Subject: Dish antenna for our outdoor link radio

Hello,

We sell a radio for fixed links between roofs and towers. We now need a parabolic dish antenna to go with it, 20,000 a year, with its own mast mount.

The band is 4.9 to 6.4 GHz, with two polarisations at once. We want at least 25 dBi and a VSWR below 2 over the whole band. The installer chooses upright or 45-degree slant polarisation.

The radio stays as it is: 175 x 70 x 61 mm, 0.4 kg. Its round port, 35 mm from one end, has a 44 mm waveguide bore and accepts a 49 mm spigot up to 9.5 mm deep. The port's neck is 58 mm across and 12 mm long. It has four lugs, 35 degrees wide, 3 mm thick and 64.4 mm across, and goes on with a clockwise twist.

Some sites add the radome we already stock. It suits a 600 mm rim, takes six equally spaced M5 screws on a 574 mm circle, and leaves 120 mm of room ahead of the rim at its middle.

Masts are steel pipes from 33.7 to 76.1 mm, and some lean by 4 degrees. We need any azimuth and 10 degrees of elevation either way from level, set to half a degree. The dish must not tip when its elevation is freed. It must hold its aim in a 180 km/h wind.

One person carries it up a ladder and builds it with ordinary keys and spanners. So it should weigh under 7.5 kg, with no piece in the box longer than 350 mm. It stands outdoors for ten years, from -30 to +50 °C, and rain must not reach the signal path.

We can pay 60 euros a set from the factory, with tooling spread over three years.

Regards

# The design

## What the radio, the radome and the wind fix

The radome fixes a 600 mm rim. The radio fixes a 44 mm round waveguide, whose cut-off is 1.841 x 300 / (π x 44) = 4.0 GHz, safely below 4.9.

The radome screws need a band outside the bowl. I make it 18 mm wide, which leaves a 564 mm bowl. At 4.9 GHz the wavelength is 61.2 mm, so at 45% efficiency the gain is 0.45 x (π x 564 / 61.2)² = 377, or 25.8 dBi. There is little to give away.

I size for 200 km/h, above the 180 asked. With a drag coefficient of 2, the force is 0.5 x 1.25 x 55.6² x 0.283 x 2 = 1,090 N. Wind aslant acts off centre; an eighth of the diameter gives about 80 N m, about the mast or the elevation pivots.

## Choices at the brief's limits

| Question | Options | Outcome |
|---|---|---|
| Bowl in the box | one piece, 600 mm; four petals, 424 mm; five, 353 mm; six, 300 mm | six: the first to pass 350 mm, and each petal gets one radome screw |
| Place of the radio | at the focus; behind the bowl | behind: at the focus, 108 mm ahead of the rim, a 61 mm deep radio needs 169 mm of room |
| Focal length | 250 mm; 205 mm | 205: at 250 the subreflector would stand about 158 mm ahead of the rim |
| Mast grip | U-bolts; vee jaws | jaws: a U-bolt wide enough for 76.1 mm touches a 33.7 mm pipe at one point only |
| Elevation | slots only; slots and a screw | screw: with slots alone the dish tips when eased |

## Six petals that close into a bowl

Each petal is a 2 mm shell with 3 mm flanges behind its seams. Three M5 bolts join each seam, 18 in all. The front edge of each seam is set back 0.3 mm, so the flanges meet first.

The cost aim decides the process. A pressed sheet petal needs its flanges, rib and screw bosses added; a die casting has them from one shot. Three years take 360,000 petals, so even three dies at 100,000 euros add only 0.83 euro to each.

## A feed that carries the wave to the front

A drawn 50 x 3 mm tube has the 44 mm bore already. It runs from the radio to a mouth 136 mm ahead of the bowl's vertex. A polycarbonate support holds a 124 mm subreflector 46 mm further on. The wave then seems to start 23 mm beyond the subreflector's seat: 136 + 46 + 23 = 205 mm, the focus.

Three features keep the match: a 28.5 mm deep cup in the support, a 7.5 mm ring on the subreflector, and the feed flange's flat top, 12 mm ahead of the vertex, which cancels the bowl's echo.

## One hub between bowl, feed, radio and mount

The hub is a 186 mm ribbed casting, 16 mm deep behind its seats. Its register centres the petals and its bore centres the tube. Four through-tapped M4 holes serve both faces: the feed screws enter 8 mm from the front and the port screws 7 mm from behind.

The port ring has four ramped catches. A twist of about 40 degrees draws the radio onto its seal, and a thumb screw then blocks one lug. Eight holes in the ring give the two polarisation settings.

## Holding aim on any pipe

Four toothed jaws with 90-degree vees grip the mast. At 10 N m each M8 bolt pulls about 6 kN. Four bolts put 68 kN on the flanks, so at a friction of 0.2 the smallest pipe holds 68 kN x 0.2 x 16.85 mm = 229 N m. The rear jaws slide off one bolt and swing aside, so the clamp goes round a standing mast with no nut removed.

The bracket swings on the saddle by 16 degrees each way. Two lock bolts sit 64 mm from the pivots. At 18 N m each pulls about 11.2 kN, and 2 x 11.2 kN x 0.15 x 64 mm = 215 N m. An M6 screw between two swivelling posts moves the dish by 0.9 to 1 degree a turn. Its thread locks itself. Two headed posts and a standard bolt also suit the cost aim better than a geared head.

## Materials and processes

| Piece | Material | Process and what it asks |
|---|---|---|
| Petal | aluminium A380 | die cast, drilled and tapped, powder coated; the die opens 3 degrees aslant to draft the flanges |
| Subreflector | A380 | die cast, powder coated; wall follows the ridges |
| Hub | A380 | die cast, milled, tapped, turned, powder coated; seats and bore cut in one chucking |
| Feed flange | A380 | die cast, faced and bored in one chucking, powder coated |
| Port ring | A380 | die cast, drilled and tapped, powder coated; catches open to both die halves |
| Feed tube | aluminium 6063-T6 | sawn from drawn tube, ends turned; bore and seats left bare |
| Support | UV-stabilised polycarbonate | injection moulded; even wall, parting at the shoulder |
| Bracket, saddle, jaws | S355 steel | pierced and bent in dies, hot-dip galvanised; room left for zinc |
| Adjuster posts | 23MnB4 bolt steel | cold headed, threaded, cross drilled, hardened, coated |

Screws, nuts and washers are stainless standard parts. Four EPDM O-rings seal the subreflector, the tube's mouth, the tube in the hub and the radio.

## From factory feed to aimed dish

1. In the factory, press the flange onto the tube, screw the subreflector to the support and bond the support into the tube, the last two with an O-ring each. Join the two posts with the fine screw.
2. On site, bolt the petals together loosely, close the ring and tighten.
3. Screw on the hub from behind. Lay the O-ring in its front, push the feed through from the front and screw it down.
4. Fit the port seal and ring, the bracket, the saddle with its front jaws, and the adjuster.
5. Fit the rear jaws, close the clamp round the mast, twist on the radio, lock it and aim.

## Check against the brief

| Target | Verdict |
|---|---|
| 25 dBi | to be tested; estimated 26 dBi at 4.9 GHz and 28 from 5.5 GHz up |
| VSWR below 2 | to be tested; estimated worst 1.55 |
| Two polarisation settings | met; the ring's holes are 45 degrees apart, and the round feed carries both polarisations at once |
| Radio fit | met; the 48.9 mm spigot enters 9 mm of the 9.5 allowed, and the 64.4 mm lugs turn in a 66 mm bore; drawn off its port, it clears the saddle by 4 mm at full tilt |
| Radome | met; M5 on 574 mm, 600 mm rim, about 96 mm of the 120 used |
| Pipes of 33.7 to 76.1 mm | met; the jaws take 30 to 80 mm |
| Any azimuth; elevation of 10 degrees plus 4 of lean | range met, with a full turn and 16 degrees each way; safe setting of azimuth missed, as the eased mount can slide down the mast |
| Set to half a degree | to be tested; half a turn is under 0.5 degree, but the eased linkage has up to 1.5 degrees of play, which the dish's weight takes up one way. Azimuth isn't shown: it is turned by hand, and half a degree about the mast is about 3.5 mm at the rim's sides. If trials on the thinnest and thickest pipes miss that, the clamp needs a fine azimuth screw |
| No tipping when freed | met, by the self-locking screw; the play lets the dish settle by up to 1.5 degrees |
| 180 km/h | grip is at least 2.6 times the 80 N m moment by calculation; strength and grip to be tested |
| Under 7.5 kg | met by estimate, 6.6 kg coated; to be weighed |
| Nothing over 350 mm | met, 300 mm |
| Ordinary tools | met, though the feed screws need a short key and the inner cheek nuts an open spanner; closing the clamp alone on a ladder is still to be tried |
| Ten years, -30 to +50 °C, rain | to be tested; seals are squeezed by 20 to 23% |
| 60 euros | not costed; casting, stamping and stock tube serve it, but pieces, assembly and tooling over 60,000 sets must be added up before release |

I accept some weak spots. Efficiency falls to about 45% at 6.4 GHz, so the dish gains little at the top of the band. The seams have no dowels and rely on the hub's register and bolt friction. The bracket covers four of the six hub screws. The elevation scale has no pointer. Easing the clamp for azimuth also frees the mount to slide down the mast, so the installer must keep some grip on it. This one I don't accept: before release, a stop on the mast under the lower jaws must be worked out. It has to grip every pipe from 33.7 to 76.1 mm, and be tested to carry the 7 kg of dish, mount and radio on them. The model doesn't have this stop yet.

design.py (build123d, millimetres) builds the pieces and their assembly, and ends with product, the parts list, where each made piece names the folder of its shop programs. Its other words: bodies: what moves as one, the first standing still; joins: how the copies of a body hold; joints: a tree, each at 0 in the pose drawn; after: joints that move first; holds_by: the pair that keeps a setting, or hand, or load; stops: copies that meet at the end of a range; loops: pins that close a linkage; couples: gears, screws, belts and cables; order: each copy with the way it comes from, and how far; show: about six seconds of the product at work; stands: false if it is held, hung or bolted down; mounted: what a wall, door or bench holds; comes_out: pulls right out; prop: only held or worked on; carries: the load of its use; yearly: how many are made in a year; spec: the ratings, loads, sizes and flows of such a product; turn: leaves its place by turning.

FILE: design.py
"""Six-petal 600 mm parabolic dish antenna with a twist-on port and a mast mount."""
from math import cos, degrees, hypot, radians, sin, sqrt, tan

from build123d import *


# The dish's pieces lie about its axis: x right, y up, z along the beam from the vertex.
DRAFT, ROOT_R = 2, 1
LEAN = tan(radians(DRAFT))
CLEAR = {4: 4.5, 5: 5.5, 6: 6.6, 8: 9}  # clearance holes
PITCH = {4: 0.7, 5: 0.8, 6: 1, 8: 1.25}

# Petal
PETALS = 6
HALF_ANGLE = 180 / PETALS
DISH_R, BOWL_R, BAND_SLOPE, SEAM_GAP, SEAM_DEPTH = 300, 282, 15, 0.6, 1.5
RIM_HOLE_R, RIM_THREAD = 287, 5  # for an optional radome
FOCUS, INNER_R, WALL, SKIRT_H = 205, 50, 2, 10
FLANGE_H, FLANGE_T, FLANGE_END_R = 24, 3, 270  # seam flanges
DIE_TILT, PETAL_DRAFT = 3, 4.5  # the die opens aslant, which drafts both faces of the flanges
FLARE = tan(radians(PETAL_DRAFT))
SEAM_BOLT_R, SEAM_BOLT_DROP = (115, 185, 255), 14
SEAT_Z, RIB_T, RIB_H = -10, 2.5, (25, 16, 13)  # the rib at hub, middle and rim
PETAL_GATE = (30, 3)  # a flat land on the skirt where the gate is trimmed
HUB_SCREW_R, HUB_BOSS_D, HUB_TAP_DEPTH, HUB_DRILL_DEPTH, RIM_BOSS_D = 80, 12, 12, 14, 11
RIM_Z = BOWL_R**2 / (4 * FOCUS)
EDGE_Z = RIM_Z - (DISH_R - BOWL_R) * tan(radians(BAND_SLOPE))
SKIRT_Z = EDGE_Z - SKIRT_H

# Hub
HUB_R, HUB_T, HUB_BACK, HUB_RIB, HUB_HOLE_D, FEED_BOSS_D, MOUNT_BOSS_D = 93, 4, 16, 2.5, 7, 9, 16
REGISTER_R, REGISTER_BORE_R, REGISTER_H, BORE_D, NECK_R = INNER_R - 0.4, 46.5, 4, 49, 30.5
SEAL_BORE, SEAL_CORD, FEED_SEAL_D, FEED_SEAL_DEPTH = 48, 2, 52.1, 2.6  # squeezed between tube and hub
PORT_CORD, PORT_SEAL_D, PORT_SEAL_DEPTH = 3.5, 57.6, 2.2  # squeezed 0.8 between hub and radio, which takes up the bayonet's scatter
FEED_SCREW_R, MOUNT_X, MOUNT_Y = 40, 60, 34.5
MOUNT_WASHER = (8.4, 24, 2)  # it holds the bracket down right up to its bends
FEED_SCREWS = [at.position for at in PolarLocations(FEED_SCREW_R, 4)]
HUB_SCREWS = [at.position for at in PolarLocations(HUB_SCREW_R, PETALS)]
MOUNT_BOLTS = [Vector(x, y) for y in (MOUNT_Y, -MOUNT_Y) for x in (MOUNT_X, -MOUNT_X)]

# Feed
TUBE_D, GUIDE_D, SPIGOT_D, PRESS_D, SPIGOT_OUT, PRESS_L = 50, 44, BORE_D - 0.1, BORE_D + 0.09, 9.5, 20  # the press seat is knurled
LEAD_IN = (1.2, 2.5)  # across and along; it stands out of the port ring and finds the radio's mouth first
FEED_FLANGE_R, FEED_FLANGE_T, SOCKET_H, SOCKET_R = 46, 3, 22, 28  # its top is the vertex plate, which cancels the bowl's echo
FLANGE_RIM_T, FLANGE_RIM_Z, FEED_SCREW_L = 2.5, 6, 30  # the rim ends short of the hub, so that rain runs out
FEED_GAP, IMAGE = 46, 23  # the wave seems to come from IMAGE beyond the subreflector's seat
MOUTH_BORE, MOUTH_CORD, MOUTH_SEAL_D, MOUTH_SEAL_DEPTH = 43, 1.5, 46, 2.2  # squeezed between support and tube
MOUTH_LEAD_IN = (0.4, 0.8)  # across and along; it leads the seal on the stem into its recess
STEM_R, STEM_L, SUPPORT_WALL, SHOULDER_T, ROOF_T, PILOT_D, PILOT_DEPTH = 21.8, 12, 2.2, 2.5, 3.2, 1.8, 7
CUP_R, CUP_DEPTH = 11.4, 28.5  # the cup and the subreflector's ring match the feed from 4.9 to 6.4 GHz
CUP_SEAL_BORE, CUP_CORD, CUP_SEAL_D, CUP_SEAL_DEPTH = 24, 1.5, 27.2, 1.15  # squeezed between support and subreflector
MOUTH_Z = FOCUS - IMAGE - FEED_GAP
TUBE_Z = SEAT_Z - HUB_BACK - SPIGOT_OUT
TUBE_L = MOUTH_Z - TUBE_Z
SHOULDER_AT = SEAT_Z + SOCKET_H - TUBE_Z

# Subreflector
SUB_R, SUB_SCREW_R, SUB_SCREWS, SUB_TURN, RECESS_D = 62, 17, 6, 45, 4.1
RIDGES = [(22, 0, 1), (27, 5.5, 5), (34.5, 1.5, 1), (42, 9, 6), (50, 2.5, 6), (57.5, 2.5, 10)]  # radius, height, rounding
SUB_GATE = (8, 2.2)  # a flat land on the edge where the gate is trimmed
EJECTOR_D, EJECTOR_DEPTH, EJECTOR_R, EJECTOR_TURN = 5, 0.2, 57, 15  # marks of the ejector pins
SUB_T, SUB_WALL, RECESS_DEPTH, SUB_HOLE_D = 4, 3.5, 2.2, 2.5
RIDGE_WALLS = (2.5, 3.5, 5, 4, SUB_WALL)  # they shape the reflecting face
MATCH_R, MATCH_H, MATCH_T = 11, 7.5, 2  # the matching ring

# Port and mount lie behind the hub: y up, z backward from the hub's rear face.
PORT_R, PORT_BORE_R, PORT_WALL, PORT_H, CATCH_R, CATCH_Z = 46, 33, 3, 7, 29.5, 3.5
TWIST, TAB_ANGLE, LAND_ANGLE, RAMP_ANGLE, ENTRY = 45, 35, 20, 9, 1.5  # four-lug bayonet, with chamfered entries
STOP_ANGLE = 90 - TAB_ANGLE - TWIST
KEEPER_SLOPE, KEEPER_Z, KEEPER_PLAY, KEEPER_L, KEEPER_TURNS = 30, 2.3, 0.2, 25, 6  # the M4 lock screw stands behind one of the radio's tabs
KEEPER_BOSS_L, KEEPER_BOSS_W = 13, 7
RADIO_L, RADIO_W, RADIO_D, RADIO_NECK, NECK_D, TAB_T = 175, 70, 61, 12, 58, 3  # the radio is sold apart
T, JAW_T = 3, 4  # steel strip, bent to an inner radius of its thickness
MOUNT_W, CHEEK_LOW, CHEEK_TOP, PORT_HOLE_D = 150, -22, 74, 94  # the cheeks end high, to clear a slanted radio
LIP_LOW, LIP_H, WINDOW_D, WINDOW_AT = -48, 10.5, 46, (20, 52)  # a low lip carries each cheek on to the lower bolt
BASE_LOW, BASE_FLAT, RELIEF, CHEEK_PAST_LOW, CHEEK_PAST_TOP = -62, 60, 14, 13, 32
WEB_Z, EAR_PLAY = 86, 0.15  # room to draw the radio off at any elevation, and for the zinc on each ear
PIVOT_Y, PIVOT_BACK, PIVOT_D, LOCK_R, TILT = -8, 22, 8.4, 64, 16  # zinc closes the pivots' holes to 8.3
TICK_R, TICK_L, TICK_W, TICK_DEPTH, TICK_STEP, TICK_END = LOCK_R + 11.5, 5, 0.8, 0.2, 5, 15
PIVOT_Z, LOCK_Y = WEB_Z + PIVOT_BACK, PIVOT_Y + LOCK_R
SADDLE_Y, SADDLE_W, SADDLE_H, EAR_H = PIVOT_Y + LOCK_R / 2, MOUNT_W - 2 * EAR_PLAY, 88, 36
GRIP = 2 * T + EAR_PLAY  # cheek and ear together
JAW_L, JAW_H, JAW_END, CLAMP_X, CLAMP_Y, SQUARE, JAW_PILOT_D = 120, 36, 15, 45, 32, 9, 5  # for masts of 30 to 80
JAW_SLIDE, NECK_ROOM = 20, 2  # a rear jaw slides off one bolt and swings about the other, to let a standing mast in
CLAMP_BOLT_L, CLAMP_WASHER, SPRING_WASHER = 160, (8.4, 21, 4), (8.2, 14.8, 2)  # the thick washer spans the jaw's web from bend to bend
VEE_ROOT, VEE_R, VEE_SLOPE, TEETH, TOOTH_H, TOOTH_LAND = 16, 8, 45, (15, 20, 25), 1.5, 1  # teeth where masts of 30, 40 and 50 touch
MAST_D, MAST_L, AXIS_H = 50, 560, 380  # the customer's mast, a 50 mm pipe
JAW_REACH = VEE_ROOT + MAST_D / 2 / cos(radians(VEE_SLOPE))
POST_FLATS, POST_H, FINE_H, STUD_PAST, FINE_L, ANCHOR_SPAN = 16, 21, 14, 12, 80, 50  # fine adjuster
FINE_PLAY, THIN_NUT = 0.1, {6: 3.2, 8: 4}  # two jammed nuts set the fine screw's end play
ANCHOR_Z = PIVOT_Z - ANCHOR_SPAN

# ISO fasteners by thread: across flats, head height, nut height; washer bore, outside, thickness
HEX = {5: (8, 3.5, 4.7), 6: (10, 4, 5.2), 8: (13, 5.3, 6.8)}
WASHER = {5: (5.3, 10, 1), 6: (6.4, 12, 1.6), 8: (8.4, 16, 1.6)}
UP = (Align.CENTER, Align.CENTER, Align.MIN)
DOWN = (Align.CENTER, Align.CENTER, Align.MAX)


def outline(*corners):
    """A face through corners (x, y), or (x, y, radius) where it is rounded."""
    with BuildSketch() as face:
        with BuildLine():
            Polyline(*[c[:2] for c in corners], close=True)
        make_face()
        for x, y, radius in (c for c in corners if len(c) == 3):
            fillet(face.vertices().sort_by_distance((x, y, 0))[0], radius)
    return face.sketch


def turned(*corners, angle=360):
    """A body of revolution about z, from corners (r, z)."""
    with BuildPart() as body:
        with BuildSketch(Plane.XZ):
            add(outline(*corners))
        revolve(axis=Axis.Z, revolution_arc=angle)
    return body.part


def both_sides(half):
    """Corners on the right, followed by their mirror images."""
    return [*half, *[(-x, *rest) for x, *rest in reversed(half) if x]]


def gate_land(width, height):
    with BuildPart() as land:
        Box(1.5, width, height, align=(Align.MAX, Align.CENTER, Align.MIN))
    return land.part


def bowl_z(r):
    return r**2 / (4 * FOCUS)


def parabola(r0, r1, drop=0, wall=0):
    """Control points of the bowl's section from r0 to r1, lowered by drop and by a wall."""
    ends = [(r, bowl_z(r) - drop - wall * hypot(1, r / (2 * FOCUS))) for r in (r0, r1)]
    return ends[0], ((r0 + r1) / 2, r0 * r1 / (4 * FOCUS) - drop - wall), ends[1]


SEAM = Plane.XZ.rotated((0, 0, HALF_ANGLE))  # its normal points into the petal
SEAMS = [(SEAM, 1), (Plane.XZ.rotated((0, 0, -HALF_ANGLE)), -1)]
SEAM_BOLTS = [(r, bowl_z(r) - SEAM_BOLT_DROP) for r in SEAM_BOLT_R]


def petal_pocket():
    """The room behind a petal's shell, within its flanges and round its rib and bosses."""
    bowl, floor = parabola(INNER_R + FLANGE_T, BOWL_R, wall=WALL), SEAT_Z - 5
    skirt_r = DISH_R - FLANGE_T - SKIRT_H * FLARE
    with BuildPart() as pocket:
        with BuildSketch(SEAMS[1][0]) as section:
            with BuildLine():
                Bezier(*bowl)
                Polyline(bowl[-1], (skirt_r, EDGE_Z - WALL), (skirt_r + (EDGE_Z - floor) * FLARE, floor), (bowl[0][0], floor), bowl[0])
            make_face()
            fillet(section.vertices().sort_by(Axis.Y)[-1], ROOT_R)
        revolve(axis=Axis.Z, revolution_arc=2 * HALF_ANGLE)
        for seam, inward in SEAMS:
            split(bisect_by=seam.offset(inward * FLANGE_T), keep=Keep.TOP if inward > 0 else Keep.BOTTOM)
        for r, z, d in ((HUB_SCREW_R, SEAT_Z, HUB_BOSS_D), (RIM_HOLE_R, SKIRT_Z, RIM_BOSS_D)):
            with BuildSketch(Plane.XY.offset(z)):
                with Locations((r, 0)):
                    Circle(d / 2)
            extrude(amount=FLANGE_H, taper=-PETAL_DRAFT, mode=Mode.SUBTRACT)
        for r, height in zip((INNER_R, (INNER_R + DISH_R) / 2, DISH_R), RIB_H):
            with BuildSketch(Plane.YZ.offset(r)):
                with Locations((0, bowl_z(r) + 1 - height / 2)):
                    Trapezoid(RIB_T + 2 * height * LEAN, height, 90 - DRAFT, rotation=180)
        loft(mode=Mode.SUBTRACT)
        roofs = [face for face in pocket.faces() if face.geom_type not in (GeomType.PLANE, GeomType.BSPLINE) and face.normal_at().Z > 0.5]
        fillet([edge for roof in roofs for edge in roof.edges() if sum(edge in other.edges() for other in roofs) == 1], ROOT_R)
    return pocket.part


def petal_casting():
    front = parabola(INNER_R, BOWL_R)
    back = parabola(sqrt(4 * FOCUS * (SEAT_Z + FLANGE_H)), FLANGE_END_R, drop=FLANGE_H)
    edge = parabola(INNER_R - 1, BOWL_R, drop=SEAM_DEPTH)
    with BuildPart() as petal:
        with BuildSketch(SEAMS[1][0]) as section:
            with BuildLine():
                Bezier(*front)
                Polyline(front[-1], (DISH_R - SKIRT_H * FLARE, EDGE_Z), (DISH_R, SKIRT_Z), (DISH_R - FLANGE_T - 1, SKIRT_Z), back[-1])
                Bezier(*back)
                Polyline(back[0], (INNER_R, SEAT_Z), front[0])
            make_face()
            fillet(section.vertices().sort_by(Axis.Y)[-2:], 1)
        revolve(axis=Axis.Z, revolution_arc=2 * HALF_ANGLE)
        add(petal_pocket(), mode=Mode.SUBTRACT)
        add(Pos(DISH_R, 0, SKIRT_Z) * Rot(0, -DIE_TILT, 0) * gate_land(*PETAL_GATE))
        for seam, _ in SEAMS:
            with BuildSketch(seam):  # the seam's front edge is set back, so that the flanges close first
                with BuildLine():
                    Bezier(*edge)
                    Polyline(edge[-1], (DISH_R + 1, EDGE_Z - SEAM_DEPTH), (DISH_R + 1, RIM_Z + 1), (INNER_R - 1, RIM_Z + 1), edge[0])
                make_face()
            extrude(amount=SEAM_GAP / 2, both=True, mode=Mode.SUBTRACT)
    return petal.part


def make_petal():
    tap_r, drill_r = 3, (6 - PITCH[6]) / 2
    with BuildPart() as petal:
        add(petal_casting())
        for seam, inward in SEAMS:
            with BuildSketch(seam):
                with Locations(*SEAM_BOLTS):
                    Circle(CLEAR[5] / 2)
            extrude(amount=inward * FLANGE_T, mode=Mode.SUBTRACT)
        with Locations((RIM_HOLE_R, 0, RIM_Z)):
            Cylinder(RIM_THREAD / 2, RIM_Z - SKIRT_Z, align=DOWN, mode=Mode.SUBTRACT)
        with Locations((HUB_SCREW_R, 0, SEAT_Z)):
            add(turned((0, 0), (tap_r, 0), (tap_r, HUB_TAP_DEPTH), (drill_r, HUB_TAP_DEPTH), (drill_r, HUB_DRILL_DEPTH),
                       (0, HUB_DRILL_DEPTH + 0.6 * drill_r)), mode=Mode.SUBTRACT)
    return petal.part


def hub_casting(back=HUB_BACK):
    """A plate with a rim, ribs and bosses behind; z = 0 is the seat of petals and feed."""
    with BuildPart() as pockets:
        with BuildSketch(Plane.XY.offset(-back)) as plan:
            Circle(HUB_R - HUB_RIB - 0.5)
            Circle(NECK_R, mode=Mode.SUBTRACT)
            with PolarLocations(HUB_R / 2, PETALS, HALF_ANGLE):
                Rectangle(HUB_R, HUB_RIB, mode=Mode.SUBTRACT)
            with PolarLocations(FEED_SCREW_R / 2, 4):
                Rectangle(FEED_SCREW_R, HUB_RIB, mode=Mode.SUBTRACT)
            for places, d in ((FEED_SCREWS, FEED_BOSS_D), (MOUNT_BOLTS, MOUNT_BOSS_D)):
                with Locations(*places):
                    Circle(d / 2, mode=Mode.SUBTRACT)
            fillet(plan.vertices(), 2 * ROOT_R)
        extrude(amount=back - HUB_T, taper=DRAFT)
    with BuildPart() as hub:
        add(turned((BORE_D / 2, 0), (REGISTER_BORE_R, 0), (REGISTER_BORE_R, REGISTER_H), (REGISTER_R, REGISTER_H), (REGISTER_R, 0),
                   (HUB_R, 0), (HUB_R - back * LEAN, -back), (BORE_D / 2, -back)))
        add(pockets.part, mode=Mode.SUBTRACT)
        fillet(hub.faces().filter_by(Plane.XY).filter_by_position(Axis.Z, -HUB_T - 0.1, -HUB_T + 0.1).edges(), ROOT_R)
        with Locations(*HUB_SCREWS):
            Cone(HUB_HOLE_D / 2 + HUB_T * LEAN, HUB_HOLE_D / 2, HUB_T, align=DOWN, mode=Mode.SUBTRACT)
    return hub.part


def make_hub():
    with BuildPart() as hub:
        add(hub_casting())
        for places, d in ((FEED_SCREWS, 4), (MOUNT_BOLTS, 8)):
            with Locations(*places):
                Hole(d / 2)
        Cylinder(FEED_SEAL_D / 2, FEED_SEAL_DEPTH, align=DOWN, mode=Mode.SUBTRACT)
        with Locations((0, 0, -HUB_BACK)):
            Cylinder(PORT_SEAL_D / 2, PORT_SEAL_DEPTH, align=UP, mode=Mode.SUBTRACT)
    return hub.part


def make_feed_flange(stock=0):
    """A plate on a socket and four bosses; z = 0 is its seat on the hub, where the casting has stock."""
    under, rim_lean = SOCKET_H - FEED_FLANGE_T, (SOCKET_H - FLANGE_RIM_Z) * LEAN
    with BuildPart() as flange:
        add(turned((BORE_D / 2, -stock), (SOCKET_R - stock * LEAN, -stock), (SOCKET_R + under * LEAN, under, ROOT_R),
                   (FEED_FLANGE_R - FLANGE_RIM_T - rim_lean, under, ROOT_R), (FEED_FLANGE_R - FLANGE_RIM_T, FLANGE_RIM_Z), (FEED_FLANGE_R, FLANGE_RIM_Z),
                   (FEED_FLANGE_R - rim_lean, SOCKET_H, 1), (BORE_D / 2, SOCKET_H)))
        with Locations(*FEED_SCREWS), Locations((0, 0, -stock)):
            Cone(FEED_BOSS_D / 2 - stock * LEAN, FEED_BOSS_D / 2 + SOCKET_H * LEAN, SOCKET_H + stock - 1, align=UP)
            Cone(CLEAR[4] / 2 + (SOCKET_H + stock) * LEAN / 2, CLEAR[4] / 2, SOCKET_H + stock, align=UP, mode=Mode.SUBTRACT)
    return flange.part


def make_feed_tube():
    """z = 0 is the port's end."""
    seat = SHOULDER_AT - PRESS_L
    with BuildPart() as tube:
        add(turned((GUIDE_D / 2, 0), (SPIGOT_D / 2 - LEAD_IN[0], 0), (SPIGOT_D / 2, LEAD_IN[1]), (SPIGOT_D / 2, seat - 1), (PRESS_D / 2, seat),
                   (PRESS_D / 2, SHOULDER_AT), (TUBE_D / 2, SHOULDER_AT), (TUBE_D / 2, TUBE_L), (GUIDE_D / 2, TUBE_L)))
        with Locations((0, 0, TUBE_L)):
            Cylinder(MOUTH_SEAL_D / 2, MOUTH_SEAL_DEPTH, align=DOWN, mode=Mode.SUBTRACT)
            Cone(MOUTH_SEAL_D / 2, MOUTH_SEAL_D / 2 + MOUTH_LEAD_IN[0], MOUTH_LEAD_IN[1], align=DOWN, mode=Mode.SUBTRACT)
    return tube.part


def make_support():
    """A closed thimble with a cup in its roof; z = 0 is the shoulder on the tube's mouth."""
    inside, roof, floor = STEM_R - SUPPORT_WALL, FEED_GAP - ROOF_T, FEED_GAP - CUP_DEPTH
    floor_r, seal_z = CUP_R - CUP_DEPTH * LEAN, FEED_GAP - CUP_SEAL_DEPTH
    with BuildPart() as support:
        add(turned((inside + 0.2, -STEM_L), (STEM_R - 0.15, -STEM_L, 0.8), (STEM_R, 0), (TUBE_D / 2, 0), (TUBE_D / 2, SHOULDER_T, 0.8),
                   (STEM_R + 0.1, SHOULDER_T, 1), (STEM_R - 0.4, FEED_GAP, 1), (CUP_SEAL_D / 2, FEED_GAP), (CUP_SEAL_D / 2, seal_z), (CUP_R, seal_z),
                   (floor_r, floor, 1), (0, floor), (0, floor - SUPPORT_WALL), (floor_r + SUPPORT_WALL, floor - SUPPORT_WALL, 3),
                   (CUP_R + SUPPORT_WALL, roof, 1), (inside - 0.5, roof, 1)))
        with BuildSketch(Plane.XY.offset(FEED_GAP - PILOT_DEPTH - 1.5)):
            with PolarLocations(SUB_SCREW_R - 0.5, SUB_SCREWS):  # bosses, run into both walls
                Rectangle(7.5, 4)
        extrude(amount=PILOT_DEPTH - 1, taper=-1)
        with Locations((0, 0, FEED_GAP)), PolarLocations(SUB_SCREW_R, SUB_SCREWS):
            Cone(PILOT_D / 2 - 0.08, PILOT_D / 2, PILOT_DEPTH, align=DOWN, mode=Mode.SUBTRACT)
    return support.part


def make_subreflector():
    """z = 0 is its seat on the support; the back reflects, and its grooves lie under the ridges."""
    front = [(r, SUB_T + h, rounding) for r, h, rounding in RIDGES]
    back = [(r, z - wall, 4) for (r, z, _), wall in zip(front[1:], RIDGE_WALLS)]
    lean = MATCH_H * LEAN
    ring = [(MATCH_R, 0, 0.4), (MATCH_R - lean, -MATCH_H, 0.5), (MATCH_R - lean - MATCH_T, -MATCH_H, 0.5), (MATCH_R - 3 * lean - MATCH_T, 0, ROOT_R), (0, 0)]
    with BuildPart() as disc:
        add(turned((0, SUB_T), *front, (SUB_R - 0.2, SUB_T, 1), (SUB_R, SUB_T - SUB_WALL), (SUB_R - 1.5, SUB_T - SUB_WALL),
                   *reversed(back), (RIDGES[0][0] - 0.3, 0, 2), *ring))
        add(Pos(SUB_R, 0, SUB_T - SUB_WALL) * gate_land(*SUB_GATE))
        with Locations((0, 0, SUB_T)):
            with PolarLocations(SUB_SCREW_R, SUB_SCREWS):
                CounterBoreHole(SUB_HOLE_D / 2, RECESS_D / 2, RECESS_DEPTH, depth=SUB_T)
            with PolarLocations(SUB_SCREW_R, 3, 180 / SUB_SCREWS):
                Cylinder(EJECTOR_D / 2, 2 * EJECTOR_DEPTH, mode=Mode.SUBTRACT)
        with Locations((0, 0, front[-1][1] - EJECTOR_DEPTH)), PolarLocations(EJECTOR_R, 4, EJECTOR_TURN):
            Cylinder(EJECTOR_D / 2, 1, align=UP, mode=Mode.SUBTRACT)
    return disc.part

def port_catch():
    """One catch of the bayonet: a ramp, a flat land and the stop, which ends at angle 0."""
    def across(angle, z, slope):
        return Plane(Rot(0, 0, angle) * Pos(CATCH_R, 0, z) * Rot(slope, 0, 0))

    with BuildPart() as catch:
        add(turned((CATCH_R, CATCH_Z), (PORT_BORE_R + 1, CATCH_Z), (PORT_BORE_R + 1, PORT_H), (CATCH_R + 1, PORT_H), (CATCH_R + 0.15, PORT_H - 1),
                   angle=STOP_ANGLE + TAB_ANGLE), rotation=(0, 0, -STOP_ANGLE))
        split(bisect_by=across(LAND_ANGLE, CATCH_Z, RAMP_ANGLE))
        split(bisect_by=across(TAB_ANGLE, PORT_H - ENTRY, -45), keep=Keep.BOTTOM)
        split(bisect_by=across(-STOP_ANGLE, PORT_H - ENTRY, 45), keep=Keep.BOTTOM)
        add(turned((CATCH_R + 0.2, 0), (PORT_BORE_R + 1, 0), (PORT_BORE_R + 1, CATCH_Z), (CATCH_R, CATCH_Z), angle=STOP_ANGLE),
            rotation=(0, 0, -STOP_ANGLE))
    return catch.part


TABS = list(PolarLocations(0, 4, -TAB_ANGLE / 2))

KEEPER_SIDE = Rot(0, 0, 90 + TAB_ANGLE / 2) * Pos(0, 2 + KEEPER_PLAY)
KEEPER_TIP = KEEPER_SIDE * Pos(sqrt(NECK_D**2 / 4 - (2 + KEEPER_PLAY)**2) + 2 * sin(radians(KEEPER_SLOPE)), 0, KEEPER_Z) * Rot(0, 90 - KEEPER_SLOPE, 0)


def port_casting():
    top, low = ((KEEPER_SIDE.inverse() * KEEPER_TIP * Pos(x, 0, KEEPER_BOSS_L)).position for x in (-4, 4))
    with BuildPart() as boss:
        with BuildSketch(Plane.XY.offset(1)):
            with Locations((PORT_BORE_R + 0.5, 0)):
                Rectangle(low.X - PORT_BORE_R, KEEPER_BOSS_W + 0.4, align=(Align.MIN, Align.CENTER))
        extrude(amount=top.Z, taper=DRAFT)
        for slope in (90 - KEEPER_SLOPE, -KEEPER_SLOPE):
            split(bisect_by=Plane(Pos(top.X, 0, top.Z) * Rot(0, slope, 0)), keep=Keep.BOTTOM)
    with BuildPart() as ring:
        add(turned((PORT_BORE_R, 0), (PORT_R, 0), (PORT_R, PORT_WALL, 1), (PORT_BORE_R + 2.5, PORT_WALL, 0.5),
                   (PORT_BORE_R + 2.3, PORT_H, 1), (PORT_BORE_R + 0.2, PORT_H), (PORT_BORE_R - 0.15, CATCH_Z)))
        with Locations(*TABS):
            add(port_catch())
        add(KEEPER_SIDE * boss.part)
        with PolarLocations(FEED_SCREW_R, 8):  # two patterns, for upright and slant polarisation
            Hole(CLEAR[4] / 2)
    return ring.part


def make_port_ring():
    with BuildPart() as ring:
        add(port_casting())
        with Locations(KEEPER_TIP):
            Cylinder(2, KEEPER_L, align=UP, mode=Mode.SUBTRACT)
    return ring.part


def channel(width, height, t):
    """The section of a strip bent to a U, by its outside sizes."""
    return outline(*both_sides([(width / 2, 0, 2 * t), (width / 2, height), (width / 2 - t, height), (width / 2 - t, t, t)]))


def bent_up(shape, at, t=T):
    """A flange with its bend, on the +x side of a web; shape lies along y and up z, and its outer face at x = at."""
    with BuildPart() as flange:
        with BuildSketch(Plane.YZ.offset(at)):
            add(shape)
        extrude(amount=-2 * t)
        with BuildSketch(Plane.XZ):
            add(channel(2 * at, shape.bounding_box().max.Y + 1, t))
        extrude(amount=MOUNT_W, both=True, mode=Mode.INTERSECT)
    return flange.part


def bracket_base():
    side = MOUNT_W / 2 - T
    with BuildSketch() as base:
        add(outline(*both_sides([(BASE_FLAT / 2, BASE_LOW, 10), (side - RELIEF, LIP_LOW, 10), (side, LIP_LOW), (side, CHEEK_TOP)])))
        Circle(PORT_HOLE_D / 2, mode=Mode.SUBTRACT)
        with Locations(*MOUNT_BOLTS):
            Circle(CLEAR[8] / 2, mode=Mode.SUBTRACT)
    return base.sketch


def bracket_cheek():
    swing = TILT - degrees((CLEAR[8] - 8) / 2 / LOCK_R)  # the slot's ends stop the lock bolt
    with BuildSketch() as cheek:
        add(outline((LIP_LOW, 0), (CHEEK_TOP, 0), (CHEEK_TOP, PIVOT_Z + CHEEK_PAST_TOP, 10), (CHEEK_LOW, PIVOT_Z + CHEEK_PAST_LOW, 12),
                    (CHEEK_LOW, LIP_H, 4), (LIP_LOW, LIP_H, 2)))
        with Locations(WINDOW_AT):
            Circle(WINDOW_D / 2, mode=Mode.SUBTRACT)
        with Locations((PIVOT_Y, PIVOT_Z), (LOCK_Y, ANCHOR_Z)):
            Circle(PIVOT_D / 2, mode=Mode.SUBTRACT)
        with BuildLine(mode=Mode.PRIVATE) as arc:
            CenterArc((PIVOT_Y, PIVOT_Z), LOCK_R, -swing, 2 * swing)
        SlotArc(arc.edge(), CLEAR[8], mode=Mode.SUBTRACT)
    return cheek.sketch


TICKS = [Pos(PIVOT_Y, PIVOT_Z) * Rot(0, 0, angle) * Pos(TICK_R, 0) for angle in range(-TICK_END, TICK_END + 1, TICK_STEP)]


def make_bracket():
    with BuildPart() as bracket:
        add(bent_up(bracket_cheek(), MOUNT_W / 2 + T))
        with BuildSketch(Plane.YZ.offset(MOUNT_W / 2 + T)):  # elevation scale
            with Locations(*TICKS):
                Rectangle(TICK_L, TICK_W)
        extrude(amount=-TICK_DEPTH, mode=Mode.SUBTRACT)
        mirror(about=Plane.YZ)
        extrude(bracket_base(), amount=T, dir=(0, 0, 1))
    return bracket.part


def saddle_web():
    with BuildSketch() as web:
        Rectangle(SADDLE_W - 4 * T, SADDLE_H)
        with GridLocations(2 * CLAMP_X, 2 * CLAMP_Y, 2, 2):
            RectangleRounded(SQUARE, SQUARE, 1, mode=Mode.SUBTRACT)
    return web.sketch


def saddle_ear():
    with BuildSketch() as ear:
        add(outline(*both_sides([(SADDLE_H / 2, 0), (SADDLE_H / 2, EAR_H, 10)])))
        with GridLocations(LOCK_R, 0, 2, 1), Locations((0, PIVOT_BACK)):
            Circle(PIVOT_D / 2, mode=Mode.SUBTRACT)
    return ear.sketch


def make_saddle():
    with BuildPart() as saddle:
        extrude(saddle_web(), amount=T, dir=(0, 0, 1))
        with PolarLocations(0, 2):
            add(bent_up(saddle_ear(), SADDLE_W / 2))
    return saddle.part


def jaw_web():
    """One bolt runs in a closed slot, the other in one that opens at the jaw's end."""
    with BuildSketch() as web:
        Rectangle(JAW_L, JAW_H - 4 * JAW_T)
        Circle(JAW_PILOT_D / 2, mode=Mode.SUBTRACT)
        with Locations((JAW_SLIDE / 2, 0)), GridLocations(2 * CLAMP_X, 0, 2, 1):
            SlotCenterToCenter(JAW_SLIDE + 2 * NECK_ROOM, SQUARE, mode=Mode.SUBTRACT)
    return web.sketch


def jaw_flange():
    """A vee whose teeth bear on the mast; its root is bent most, and is left smooth."""
    c, s = cos(radians(VEE_SLOPE)), sin(radians(VEE_SLOPE))
    steps = [step for a, b in zip(TEETH, TEETH[1:]) for step in ((a + TOOTH_LAND / 2, 0), ((a + b) / 2, TOOTH_H), (b - TOOTH_LAND / 2, 0))]
    vee = [(along * c + down * s, VEE_ROOT + along * s - down * c) for along, down in (*steps, (TEETH[-1] + TOOTH_LAND / 2, 0))]
    return outline(*both_sides([(0, VEE_ROOT, VEE_R), *vee, (vee[-1][0] + 8, vee[-1][1], 8), (JAW_L / 2, JAW_END, 3), (JAW_L / 2, 0)]))


def make_jaw():
    with BuildPart() as jaw:
        extrude(jaw_web(), amount=JAW_T, dir=(0, 0, 1))
        with PolarLocations(0, 2, 90):
            add(bent_up(jaw_flange(), JAW_H / 2, JAW_T))
    return jaw.part


def post(hole, grip):
    """A hexagon with an M8 stud, on whose plain shoulder it swivels; the fine screw runs along y."""
    tip = -grip - STUD_PAST
    with BuildPart() as body:
        add(hexagon(POST_FLATS, POST_H))
        add(turned((0, 0), (4, 0), (4, tip), (0, tip)))
        with Locations(Plane.XZ * Pos(0, FINE_H)):
            Hole(hole / 2)
    return body.part


def make_screw_post():
    return post(CLEAR[6], GRIP)


def make_nut_post():
    """Its cross hole is tapped M6."""
    return post(6, T)


def hexagon(flats, height):
    """A hexagon with chamfered corners."""
    with BuildPart() as body:
        with BuildSketch():
            RegularPolygon(flats / 2, 6, major_radius=False)
        extrude(amount=height)
        add(turned(*hexagon_section(flats, height)), mode=Mode.INTERSECT)
    return body.part


def hexagon_section(flats, height):
    edge = 0.06 * flats
    return [(0, 0), (flats / 2, 0), (0.6 * flats, edge), (0.6 * flats, height - edge), (flats / 2, height), (0, height)]


def make_hex_bolt(d, length):
    with BuildPart() as bolt:
        add(hexagon(*HEX[d][:2]))
        Cylinder(d / 2, length, align=DOWN)
    return bolt.part


def make_nut(d, height, collar=0):
    with BuildPart() as nut:
        add(hexagon(HEX[d][0], height))
        Cylinder(0.47 * HEX[d][0], height + collar, align=UP)
        Hole(d / 2)
    return nut.part


def make_cap_screw(d, length, head, key):
    with BuildPart() as screw:
        Cylinder(head / 2, d, align=UP)
        chamfer(screw.edges().sort_by(Axis.Z)[-1], d / 10)
        Cylinder(d / 2, length, align=DOWN)
        with BuildSketch(Plane.XY.offset(d)):
            RegularPolygon(key / 2, 6, major_radius=False)
        extrude(amount=-0.55 * d, mode=Mode.SUBTRACT)
    return screw.part


def make_button_screw():
    with BuildPart() as screw:
        add(turned((0, -10), (2, -10), (2, 0), (3.8, 0), (3.8, 0.4), (2.6, 2.2, 2), (0, 2.2)))
        with BuildSketch(Plane.XY.offset(2.2)):
            RegularPolygon(1.25, 6, major_radius=False)
        extrude(amount=-1.3, mode=Mode.SUBTRACT)
    return screw.part


def make_thumb_screw():
    with BuildPart() as screw:
        add(turned((0, -KEEPER_L), (2, -KEEPER_L), (2, 0), (4, 0), (4, 6, 0.5), (8, 6, 0.4), (8, 9.5, 0.4), (0, 9.5)))
        with Locations((0, 0, 6)), PolarLocations(8, 24):
            Box(0.6, 0.6, 3.5, rotation=(0, 0, 45), align=UP, mode=Mode.SUBTRACT)
    return screw.part


def make_tapping_screw():
    with BuildPart() as screw:
        add(turned((0, -8), (0.7, -8), (1, -7.3), (1, 0), (1.8, 0), (1.8, 1.5, 0.7), (0, 1.5)))
        with Locations((0, 0, 1.5)), PolarLocations(0, 2, 0, 180):
            Box(2, 0.5, 2, mode=Mode.SUBTRACT)
    return screw.part


def make_carriage_bolt():
    with BuildPart() as bolt:
        add(turned((0, -CLAMP_BOLT_L), (4, -CLAMP_BOLT_L), (4, 0), (10, 0), (10, 1), (5, 4.5, 10), (0, 4.5)))
        with BuildSketch():
            RectangleRounded(8.3, 8.3, 1)
        extrude(amount=-5)
    return bolt.part


def make_washer(bore, outside, thick):
    return turned((bore / 2, 0), (outside / 2, 0), (outside / 2, thick), (bore / 2, thick))


def make_o_ring(bore, cord):
    with BuildPart() as ring:
        Torus((bore + cord) / 2, cord / 2)
    return ring.part


def make_mast():
    return turned((MAST_D / 2 - 3, 0), (MAST_D / 2, 0), (MAST_D / 2, MAST_L), (MAST_D / 2 - 3, MAST_L))


def make_radio():
    with BuildPart() as radio:
        with BuildSketch(Plane.XY.offset(RADIO_NECK)):
            with Locations((0, (RADIO_W - RADIO_L) / 2)):
                SlotOverall(RADIO_L, RADIO_W, rotation=90)
        extrude(amount=RADIO_D - RADIO_NECK)
        fillet(radio.edges().group_by(Axis.Z)[-1], 10)
        Cylinder(NECK_D / 2, RADIO_NECK, align=UP)
        with Locations(*TABS):
            add(turned((CATCH_R - 1, 0), (PORT_BORE_R - 0.8, 0), (PORT_BORE_R - 0.8, TAB_T), (CATCH_R - 1, TAB_T), angle=TAB_ANGLE))
        Cylinder(BORE_D / 2 + 0.1, SPIGOT_OUT, align=UP, mode=Mode.SUBTRACT)
        Cylinder(GUIDE_D / 2, RADIO_D / 2, align=UP, mode=Mode.SUBTRACT)
    return radio.part


# Places
FLIP = Rot(0, 180, 0)
DISH = Pos(0, 0, AXIS_H) * Rot(90, 0, 0)
HUB = DISH * Pos(0, 0, SEAT_Z)
HEAD = DISH * Pos(0, 0, MOUTH_Z) * Rot(0, 0, SUB_TURN)
BACK = HUB * Pos(0, 0, -HUB_BACK) * FLIP
SADDLE = BACK * Pos(0, SADDLE_Y, WEB_Z)
MAST_AXIS = SADDLE * Pos(0, 0, T + JAW_REACH)
MAST_Y = MAST_AXIS.position.Y
SECTORS = [DISH * at for at in PolarLocations(0, PETALS)]
SEAM_PLACES = [sector * SEAM.location * Pos(*at) for sector in SECTORS for at in SEAM_BOLTS]
JAWS = [MAST_AXIS * side * Rot(0, 0, turn) * Pos(0, CLAMP_Y, -JAW_REACH) for side in (Location(), FLIP) for turn in (0, 180)]
CLAMP_PLACES = [SADDLE * Pos(x, y) for y in (CLAMP_Y, -CLAMP_Y) for x in (CLAMP_X, -CLAMP_X)]
CLAMP_SEATS = [at * Pos(0, 0, T + 2 * JAW_REACH) for at in CLAMP_PLACES]
RADIO = BACK * Pos(0, 0, CATCH_Z - TAB_T)  # its seal presses the tabs against the catches
KEEPER = BACK * KEEPER_TIP * Pos(0, 0, KEEPER_L)


def on_cheek(side, y, z):
    """A place on a cheek's outer face, with z outward."""
    return BACK * Pos(side * (MOUNT_W / 2 + T), y, z) * Rot(0, side * 90, 0)


PIVOTS = [on_cheek(side, PIVOT_Y, PIVOT_Z) for side in (-1, 1)]
PLAIN_LOCK, POST_LOCK, ANCHOR = on_cheek(1, LOCK_Y, PIVOT_Z), on_cheek(-1, LOCK_Y, PIVOT_Z), on_cheek(-1, LOCK_Y, ANCHOR_Z)
SCREW_POST, NUT_POST = POST_LOCK * Rot(0, 0, 90), ANCHOR * Rot(0, 0, 90)
FINE = SCREW_POST * Pos(0, -POST_FLATS / 2, FINE_H) * Rot(90, 0, 0)
FINE_INSIDE = FINE * FLIP * Pos(0, 0, POST_FLATS)
W5, W6, W8 = (WASHER[d][2] for d in (5, 6, 8))
OUTSIDE = [*PIVOTS, PLAIN_LOCK]  # where the cheeks' bolts bear
INSIDE = [*[at * FLIP * Pos(0, 0, GRIP) for at in (*OUTSIDE, POST_LOCK)], ANCHOR * FLIP * Pos(0, 0, T)]

if __name__ == "__main__":
    petal, jaw = make_petal(), make_jaw()
    m4, m5, m6 = make_cap_screw(4, FEED_SCREW_L, 7, 3), make_cap_screw(5, 16, 8.5, 4), make_cap_screw(6, 16, 10, 5)
    short_m8, m8, carriage = make_hex_bolt(8, 16), make_hex_bolt(8, 20), make_carriage_bolt()
    button, tapping = make_button_screw(), make_tapping_screw()
    washer5, washer6, washer8, wide_washer, thick_washer = (make_washer(*sizes) for sizes in (*WASHER.values(), MOUNT_WASHER, CLAMP_WASHER))
    lock_nut5, lock_nut6, lock_nut8 = (make_nut(d, HEX[d][2], collar) for d, collar in ((5, 1.5), (6, 1.8), (8, 2.4)))
    nut8, thin_nut8, spring_washer = make_nut(8, HEX[8][2]), make_nut(8, THIN_NUT[8]), make_washer(*SPRING_WASHER)
    assembly = Compound(children=[
        *[at * petal for at in SECTORS],  # Petal
        *[at * Pos(0, 0, FLANGE_T) * m5 for at in SEAM_PLACES],  # Seam bolt
        *[at * FLIP * Pos(0, 0, FLANGE_T) * washer5 for at in SEAM_PLACES],  # Seam washer
        *[at * FLIP * Pos(0, 0, FLANGE_T + W5) * lock_nut5 for at in SEAM_PLACES],  # Seam nut
        HUB * make_hub(),  # Hub-1
        *[HUB * Pos(at) * FLIP * Pos(0, 0, HUB_T) * washer6 for at in HUB_SCREWS],  # Hub washer
        *[HUB * Pos(at) * FLIP * Pos(0, 0, HUB_T + W6) * m6 for at in HUB_SCREWS],  # Hub screw
        HUB * make_feed_flange(),  # Feed flange-1
        DISH * Pos(0, 0, TUBE_Z) * make_feed_tube(),  # Feed tube-1
        *[HUB * Pos(at) * Pos(0, 0, SOCKET_H) * m4 for at in FEED_SCREWS],  # Feed screw
        HUB * Pos(0, 0, -FEED_SEAL_DEPTH / 2) * make_o_ring(SEAL_BORE, SEAL_CORD),  # Hub seal-1
        BACK * Pos(0, 0, (CATCH_Z - TAB_T - PORT_SEAL_DEPTH) / 2) * make_o_ring(SEAL_BORE, PORT_CORD),  # Port seal-1
        HEAD * Pos(0, 0, -MOUTH_SEAL_DEPTH / 2) * make_o_ring(MOUTH_BORE, MOUTH_CORD),  # Mouth seal-1
        HEAD * make_support(),  # Support-1
        HEAD * Pos(0, 0, FEED_GAP - CUP_SEAL_DEPTH / 2) * make_o_ring(CUP_SEAL_BORE, CUP_CORD),  # Cup seal-1
        HEAD * Pos(0, 0, FEED_GAP) * make_subreflector(),  # Subreflector-1
        *[HEAD * at * Pos(0, 0, FEED_GAP + SUB_T - RECESS_DEPTH) * tapping for at in PolarLocations(SUB_SCREW_R, SUB_SCREWS)],  # Subreflector screw
        BACK * make_port_ring(),  # Port ring-1
        *[BACK * Pos(at) * Pos(0, 0, PORT_WALL) * button for at in FEED_SCREWS],  # Port screw
        KEEPER * make_thumb_screw(),  # Lock screw-1
        BACK * make_bracket(),  # Bracket-1
        *[BACK * Pos(at) * Pos(0, 0, T) * wide_washer for at in MOUNT_BOLTS],  # Bracket washer
        *[BACK * Pos(at) * Pos(0, 0, T + MOUNT_WASHER[2]) * short_m8 for at in MOUNT_BOLTS],  # Bracket bolt
        SADDLE * make_saddle(),  # Saddle-1
        *[at * Pos(0, 0, W8) * m8 for at in OUTSIDE],  # Cheek bolt
        *[at * washer8 for at in INSIDE + OUTSIDE],  # Cheek washer
        *[at * Pos(0, 0, W8) * lock_nut8 for at in INSIDE],  # Cheek nut
        SCREW_POST * make_screw_post(),  # Screw post-1
        NUT_POST * make_nut_post(),  # Nut post-1
        FINE * Pos(0, 0, W6) * make_hex_bolt(6, FINE_L),  # Fine screw-1
        *[at * washer6 for at in (FINE, FINE_INSIDE)],  # Fine washer
        FINE_INSIDE * Pos(0, 0, W6 + FINE_PLAY) * make_nut(6, THIN_NUT[6]),  # Fine jam nut-1
        FINE_INSIDE * Pos(0, 0, W6 + FINE_PLAY + THIN_NUT[6]) * lock_nut6,  # Fine nut-1
        *[at * FLIP * carriage for at in CLAMP_PLACES],  # Clamp bolt
        *[at * jaw for at in JAWS],  # Jaw
        *[at * Pos(0, 0, T + JAW_T) * thin_nut8 for at in CLAMP_PLACES],  # Jaw nut
        *[at * thick_washer for at in CLAMP_SEATS],  # Clamp washer
        *[at * Pos(0, 0, CLAMP_WASHER[2]) * spring_washer for at in CLAMP_SEATS],  # Spring washer
        *[at * Pos(0, 0, CLAMP_WASHER[2] + SPRING_WASHER[2]) * nut8 for at in CLAMP_SEATS],  # Clamp nut
        Pos(0, MAST_Y, 0) * make_mast(),  # Mast-1
        RADIO * make_radio(),  # Radio-1
    ])

COAT = "#b4bfd0 paint"
STAINLESS = {"material": "stainless steel 304", "finish": "stainless steel"}
BOUGHT = {
    "Seam bolt": "ISO4762 M5x16", "Seam washer": "ISO7089 M5", "Seam nut": "ISO7040 M5", "Hub washer": "ISO7089 M6", "Bracket washer": "large washer ISO 7093, 8.4 x 24 x 2",
    # These four go into tapped holes and are bought with a locking patch
    "Hub screw": "ISO4762 M6x16", "Feed screw": "ISO4762 M4x30", "Port screw": "ISO7380 M4x10", "Bracket bolt": "ISO4017 M8x16",
    "Cheek bolt": "ISO4017 M8x20", "Cheek washer": "ISO7089 M8", "Cheek nut": "ISO7040 M8",  # waxed, and tightened to 18 N m
    "Fine screw": "ISO4017 M6x80", "Fine washer": "ISO7089 M6", "Fine jam nut": "ISO4035 M6", "Fine nut": "ISO7040 M6",
    "Jaw nut": "ISO4035 M8", "Clamp washer": "thick washer DIN 7349, 8.4 x 21 x 4", "Spring washer": "spring lock washer DIN 127 B8, pressed flat",
    "Clamp nut": "ISO4032 M8",  # waxed and free-running; 10 N m pulls 6 kN, which holds 200 N m on a 30 mm mast
}
X, Y, Z = Vector(1, 0, 0), Vector(0, 1, 0), Vector(0, 0, 1)


def copies(name, *numbers):
    return [f"{name}-{n}" for n in numbers]


def first(count, name):
    return copies(name, *range(1, count + 1))


def put(names, way, travel):
    return {"put": names, "from": way, "travel": travel}


def outward(place):
    return place.z_axis.direction


def made(folder, material, finish):
    return {"folder": folder, "material": material, "finish": finish}


def fine_turn(tilt):
    """Degrees of the fine screw that tilt the dish upward by so much."""
    span = hypot(ANCHOR_SPAN - LOCK_R * sin(radians(tilt)), LOCK_R * (1 - cos(radians(tilt))))
    return (ANCHOR_SPAN - span) * 360 / PITCH[6]

def seam_steps(k):
    """The three bolts of the seam after petal k."""
    numbers, way = range(3 * k + 1, 3 * k + 4), outward(SEAM_PLACES[3 * k])
    return [put(copies("Seam bolt", *numbers), way, 18), put(copies("Seam washer", *numbers), -way, 10), put(copies("Seam nut", *numbers), -way, 10)]


def cheek_nut_steps(n, side):
    """Washer and nut come in between the cheeks, and go on over the thread's tip."""
    way = outward(INSIDE[n - 1])
    return [{"put": [f"{name}-{n}"], "path": [way * travel, side * 70]} for name, travel in (("Cheek washer", STUD_PAST + 0.6), ("Cheek nut", STUD_PAST - 1))]


def thread(male, d, start, end):
    return {"male": male, "d": d, "pitch": PITCH[d], "from": start, "to": end}


product = {
    "name": "Six-petal 600 mm parabolic dish antenna",
    "yearly": 20000,

    "pieces": {
        "Petal": made("petal", "aluminium A380", COAT),
        "Hub": made("hub", "aluminium A380", COAT),
        "Feed flange": made("feed_flange", "aluminium A380", COAT),
        "Feed tube": made("feed_tube", "aluminium 6063-T6", COAT),  # bore and seats stay bare
        "Support": made("support", "PC", "white plastic"),  # a UV-stabilised grade
        "Subreflector": made("subreflector", "aluminium A380", COAT),
        "Port ring": made("port_ring", "aluminium A380", COAT),
        **{name: made(name.lower(), "structural steel S355", "zinc steel") for name in ("Bracket", "Saddle", "Jaw")},  # S355MC, for cold forming
        "Screw post": made("screw_post", "bolt steel 23MnB4", "zinc steel") | {"threads": [thread(True, 8, [0, 0, -GRIP - 0.5], [0, 0, -GRIP - STUD_PAST])]},
        "Nut post": made("nut_post", "bolt steel 23MnB4", "zinc steel") | {"threads": [
            thread(True, 8, [0, 0, -T - 0.5], [0, 0, -T - STUD_PAST]), thread(False, 6, [0, POST_FLATS / 2, FINE_H], [0, -POST_FLATS / 2, FINE_H])]},
        **{name: {"bought": size, **STAINLESS} for name, size in BOUGHT.items()},
        "Clamp bolt": {"bought": "carriage bolt DIN 603 M8x160, fully threaded", **STAINLESS, "threads": [thread(True, 8, [0, 0, -5.5], [0, 0, -CLAMP_BOLT_L])]},
        "Lock screw": {"bought": "knurled thumb screw DIN 464 M4x25, with a locking patch", **STAINLESS, "threads": [thread(True, 4, [0, 0, -2], [0, 0, -KEEPER_L])]},
        "Subreflector screw": {"bought": "thread-forming screw for plastics 2 x 8, pan head, black", **STAINLESS, "finish": "blackened steel",
                               "threads": [{"male": True, "d": 2, "pitch": -0.9, "from": [0, 0, 0], "to": [0, 0, -8]}]},
        "Hub seal": {"bought": "ORING 48x2", "material": "rubber EPDM"},
        "Port seal": {"bought": "ORING 48x3.5", "material": "rubber EPDM"},  # 50 Shore A, greased
        "Mouth seal": {"bought": "ORING 43x1.5", "material": "rubber EPDM"},
        "Cup seal": {"bought": "ORING 24x1.5", "material": "rubber EPDM"},
        "Mast": {"bought": "galvanised mast pipe 50 x 3", "material": "mild steel S235", "finish": "zinc steel", "prop": True},
        "Radio": {"bought": "twist-on radio 175 x 70 x 61", "material": "ASA", "finish": "white plastic", "grams": 400, "prop": True},
    },
    "bodies": {
        "mast": ["Mast-1"],
        "saddle": ["Saddle-1", *[c for name in ("Jaw", "Clamp bolt", "Jaw nut", "Clamp washer", "Spring washer", "Clamp nut") for c in first(4, name)],
                   *first(3, "Cheek bolt"), *first(3, "Cheek nut"), *copies("Cheek washer", 1, 2, 3, 6, 7, 8)],
        "dish": [*first(PETALS, "Petal"), *[c for part in ("bolt", "washer", "nut") for c in first(len(SEAM_PLACES), f"Seam {part}")],
                 "Hub-1", *first(PETALS, "Hub screw"), *first(PETALS, "Hub washer"), "Hub seal-1", "Port seal-1",
                 "Feed flange-1", "Feed tube-1", *first(4, "Feed screw"), "Mouth seal-1", "Support-1", "Cup seal-1", "Subreflector-1",
                 *first(SUB_SCREWS, "Subreflector screw"), "Port ring-1", *first(4, "Port screw"),
                 "Bracket-1", *first(4, "Bracket bolt"), *first(4, "Bracket washer")],
        "nut post": ["Nut post-1", "Cheek washer-5", "Cheek nut-5"],
        "screw post": ["Screw post-1", "Cheek washer-4", "Cheek nut-4", *first(2, "Fine washer")],
        "fine screw": ["Fine screw-1", "Fine jam nut-1", "Fine nut-1"],
        "lock screw": ["Lock screw-1"],
        "radio": ["Radio-1"],
    },
    "joins": [["Feed tube-1", "Feed flange-1", "press"], ["Support-1", "Feed tube-1", "glue"]],  # an elastic adhesive, for frost and sun
    "joints": [
        # Azimuth, elevation and swivel move only while their nuts are eased
        # The rear jaws also run along their bolts, for masts of 30 to 80; they stand set for this mast
        {"name": "azimuth", "type": "hinge", "on": "mast", "moves": "saddle", "at": [0, MAST_Y, AXIS_H], "axis": Z, "holds_by": ["Jaw-3", "Mast-1"]},
        {"name": "elevation", "type": "hinge", "on": "saddle", "moves": "dish", "at": PIVOTS[0].position, "axis": -X,
         "range": [-TILT, TILT], "holds_by": ["Bracket-1", "Saddle-1"]},
        {"name": "swivel", "type": "hinge", "on": "saddle", "moves": "screw post", "at": POST_LOCK.position, "axis": X, "holds_by": ["Screw post-1", "Bracket-1"]},
        {"name": "fine screw", "type": "hinge", "on": "screw post", "moves": "fine screw", "at": FINE.position, "axis": -Y,
         "range": [fine_turn(-TILT), fine_turn(TILT)]},
        {"name": "nut travel", "type": "slide", "on": "screw post", "moves": "nut post", "at": FINE.position, "axis": -Y},
        {"name": "lock", "type": "screw", "on": "dish", "moves": "lock screw", "at": KEEPER.position, "axis": outward(KEEPER), "pitch": PITCH[4],
         "range": [0, 360 * (KEEPER_BOSS_L + 1) / PITCH[4]], "comes_out": True},
        {"name": "twist", "type": "hinge", "on": "dish", "moves": "radio", "at": BACK.position, "axis": Y,
         "range": [0, TWIST], "after": {"lock": 360 * KEEPER_TURNS}, "holds_by": ["Port seal-1", "Radio-1"]},
    ],
    "couples": [{"follows": "nut travel", "drive": "fine screw", "ratio": -PITCH[6] / 360, "between": ["Nut post-1", "Fine screw-1"]}],
    "loops": [{"between": ["nut post", "dish"], "at": ANCHOR.position, "axis": X}],
    "stops": [*[{"joint": "elevation", "at": end, "between": ["Bracket-1", "Cheek bolt-3"]} for end in (-TILT, TILT)],
              *[{"joint": "twist", "at": end, "between": ["Radio-1", "Port ring-1"]} for end in (0, TWIST)]],
    "order": [
        # The mouth's seal goes on the stem first, and the adhesive behind it
        {"group": "head", "steps": [
            {"put": ["Support-1"]}, put(["Mouth seal-1"], Y, 20), put(["Cup seal-1"], -Y, 10),
            put(["Subreflector-1"], -Y, 15), put(first(SUB_SCREWS, "Subreflector screw"), -Y, 15)]},
        {"group": "feed", "steps": [{"put": ["Feed tube-1"]}, put(["Feed flange-1"], Y, 55), put(["@head"], -Y, 20)]},
        {"group": "adjuster", "steps": [
            {"put": ["Screw post-1"]}, put(["Fine washer-1"], Y, 20), put(["Fine screw-1"], Y, FINE_L + 5),
            *[put([name], -Y, FINE_L) for name in ("Fine washer-2", "Fine jam nut-1", "Fine nut-1", "Nut post-1")]]},
        {"put": ["Petal-1"]},
        *[step for k in range(1, PETALS) for step in (put([f"Petal-{k + 1}"], SECTORS[k].x_axis.direction, 60), *seam_steps(k - 1))],
        *seam_steps(PETALS - 1),
        put(["Hub-1"], Y, 30), put(first(PETALS, "Hub washer"), Y, 15), put(first(PETALS, "Hub screw"), Y, 25),
        put(["Hub seal-1"], -Y, 20), put(["@feed"], -Y, 160),
        *[{"put": copies("Feed screw", n, n + 2), "path": [-Y * 100, way * 150]} for n, way in ((1, Z), (2, X))],
        put(["Port seal-1"], Y, 15), put(["Port ring-1"], Y, 15), put(first(4, "Port screw"), Y, 20),
        put(["Bracket-1"], Y, 20), put(first(4, "Bracket washer"), Y, 15), put(first(4, "Bracket bolt"), Y, 25),
        {"group": "clamp", "steps": [{"put": ["Saddle-1"]}, put(first(4, "Clamp bolt"), -Y, CLAMP_BOLT_L + 5),
                                     *[put(first(count, name), Y, CLAMP_BOLT_L) for count, name in ((2, "Jaw"), (4, "Jaw nut"))]]},
        put(["@clamp"], Y, 70),
        *[put([name], outward(at), 25) for n, at in enumerate(OUTSIDE, 1) for name in (f"Cheek washer-{n + len(INSIDE)}", f"Cheek bolt-{n}")],
        put(["@adjuster"], X, 25), *[step for n, side in enumerate((Y, Y, Y, Y, Z), 1) for step in cheek_nut_steps(n, side)],
        put(copies("Jaw", 3, 4), Y, 100), *[put(first(4, name), Y, 65) for name in ("Clamp washer", "Spring washer", "Clamp nut")],
        put(["Mast-1"], -Z, MAST_L),  # over its top; on a tall mast the rear jaws are unhooked instead, and no nut comes off
        {"put": ["Radio-1"], "turn": {"at": BACK.position, "axis": Y, "angle": (TWIST + TAB_ANGLE) / 2}, "path": [Y * SPIGOT_OUT, -Z * 150]},
        put(["Lock screw-1"], outward(KEEPER), 20),
    ],
    "show": [{"move": {"lock": 360 * KEEPER_TURNS}, "seconds": 0.5}, {"move": {"twist": 33}, "seconds": 0.5}, {"move": {"twist": 0}, "seconds": 0.5},
             {"move": {"lock": 0}, "seconds": 0.5}, {"move": {"azimuth": 70}, "seconds": 1.2},
             {"move": {"fine screw": fine_turn(15)}, "seconds": 1}, {"move": {"fine screw": fine_turn(-10)}, "seconds": 1.2},
             {"move": {"azimuth": 0, "fine screw": 0}, "seconds": 1.2}],
    "carries": [{"on": first(PETALS, "Petal"), "newtons": 1090, "way": way} for way in (Y, -Y)],  # wind of 200 km/h, from the front or from behind
    "spec": {"size": [2 * DISH_R, None, None],
             "work": [{"drive": "fine screw", "by": "hand", "out": "elevation", "travel": 2 * TILT, "newtons": 8000}],
             "loads": [{"joint": "azimuth", "newton_metres": 75}, {"joint": "elevation", "newton_metres": 80},  # the same wind, aslant
                       {"on": "Petal-2", "newtons": 150, "way": Y, "at": (SECTORS[1] * Pos(BOWL_R, 0, RIM_Z)).position}]},  # a knock on the rim
    "stands": False,
    "mounted": ["Mast-1"],
}
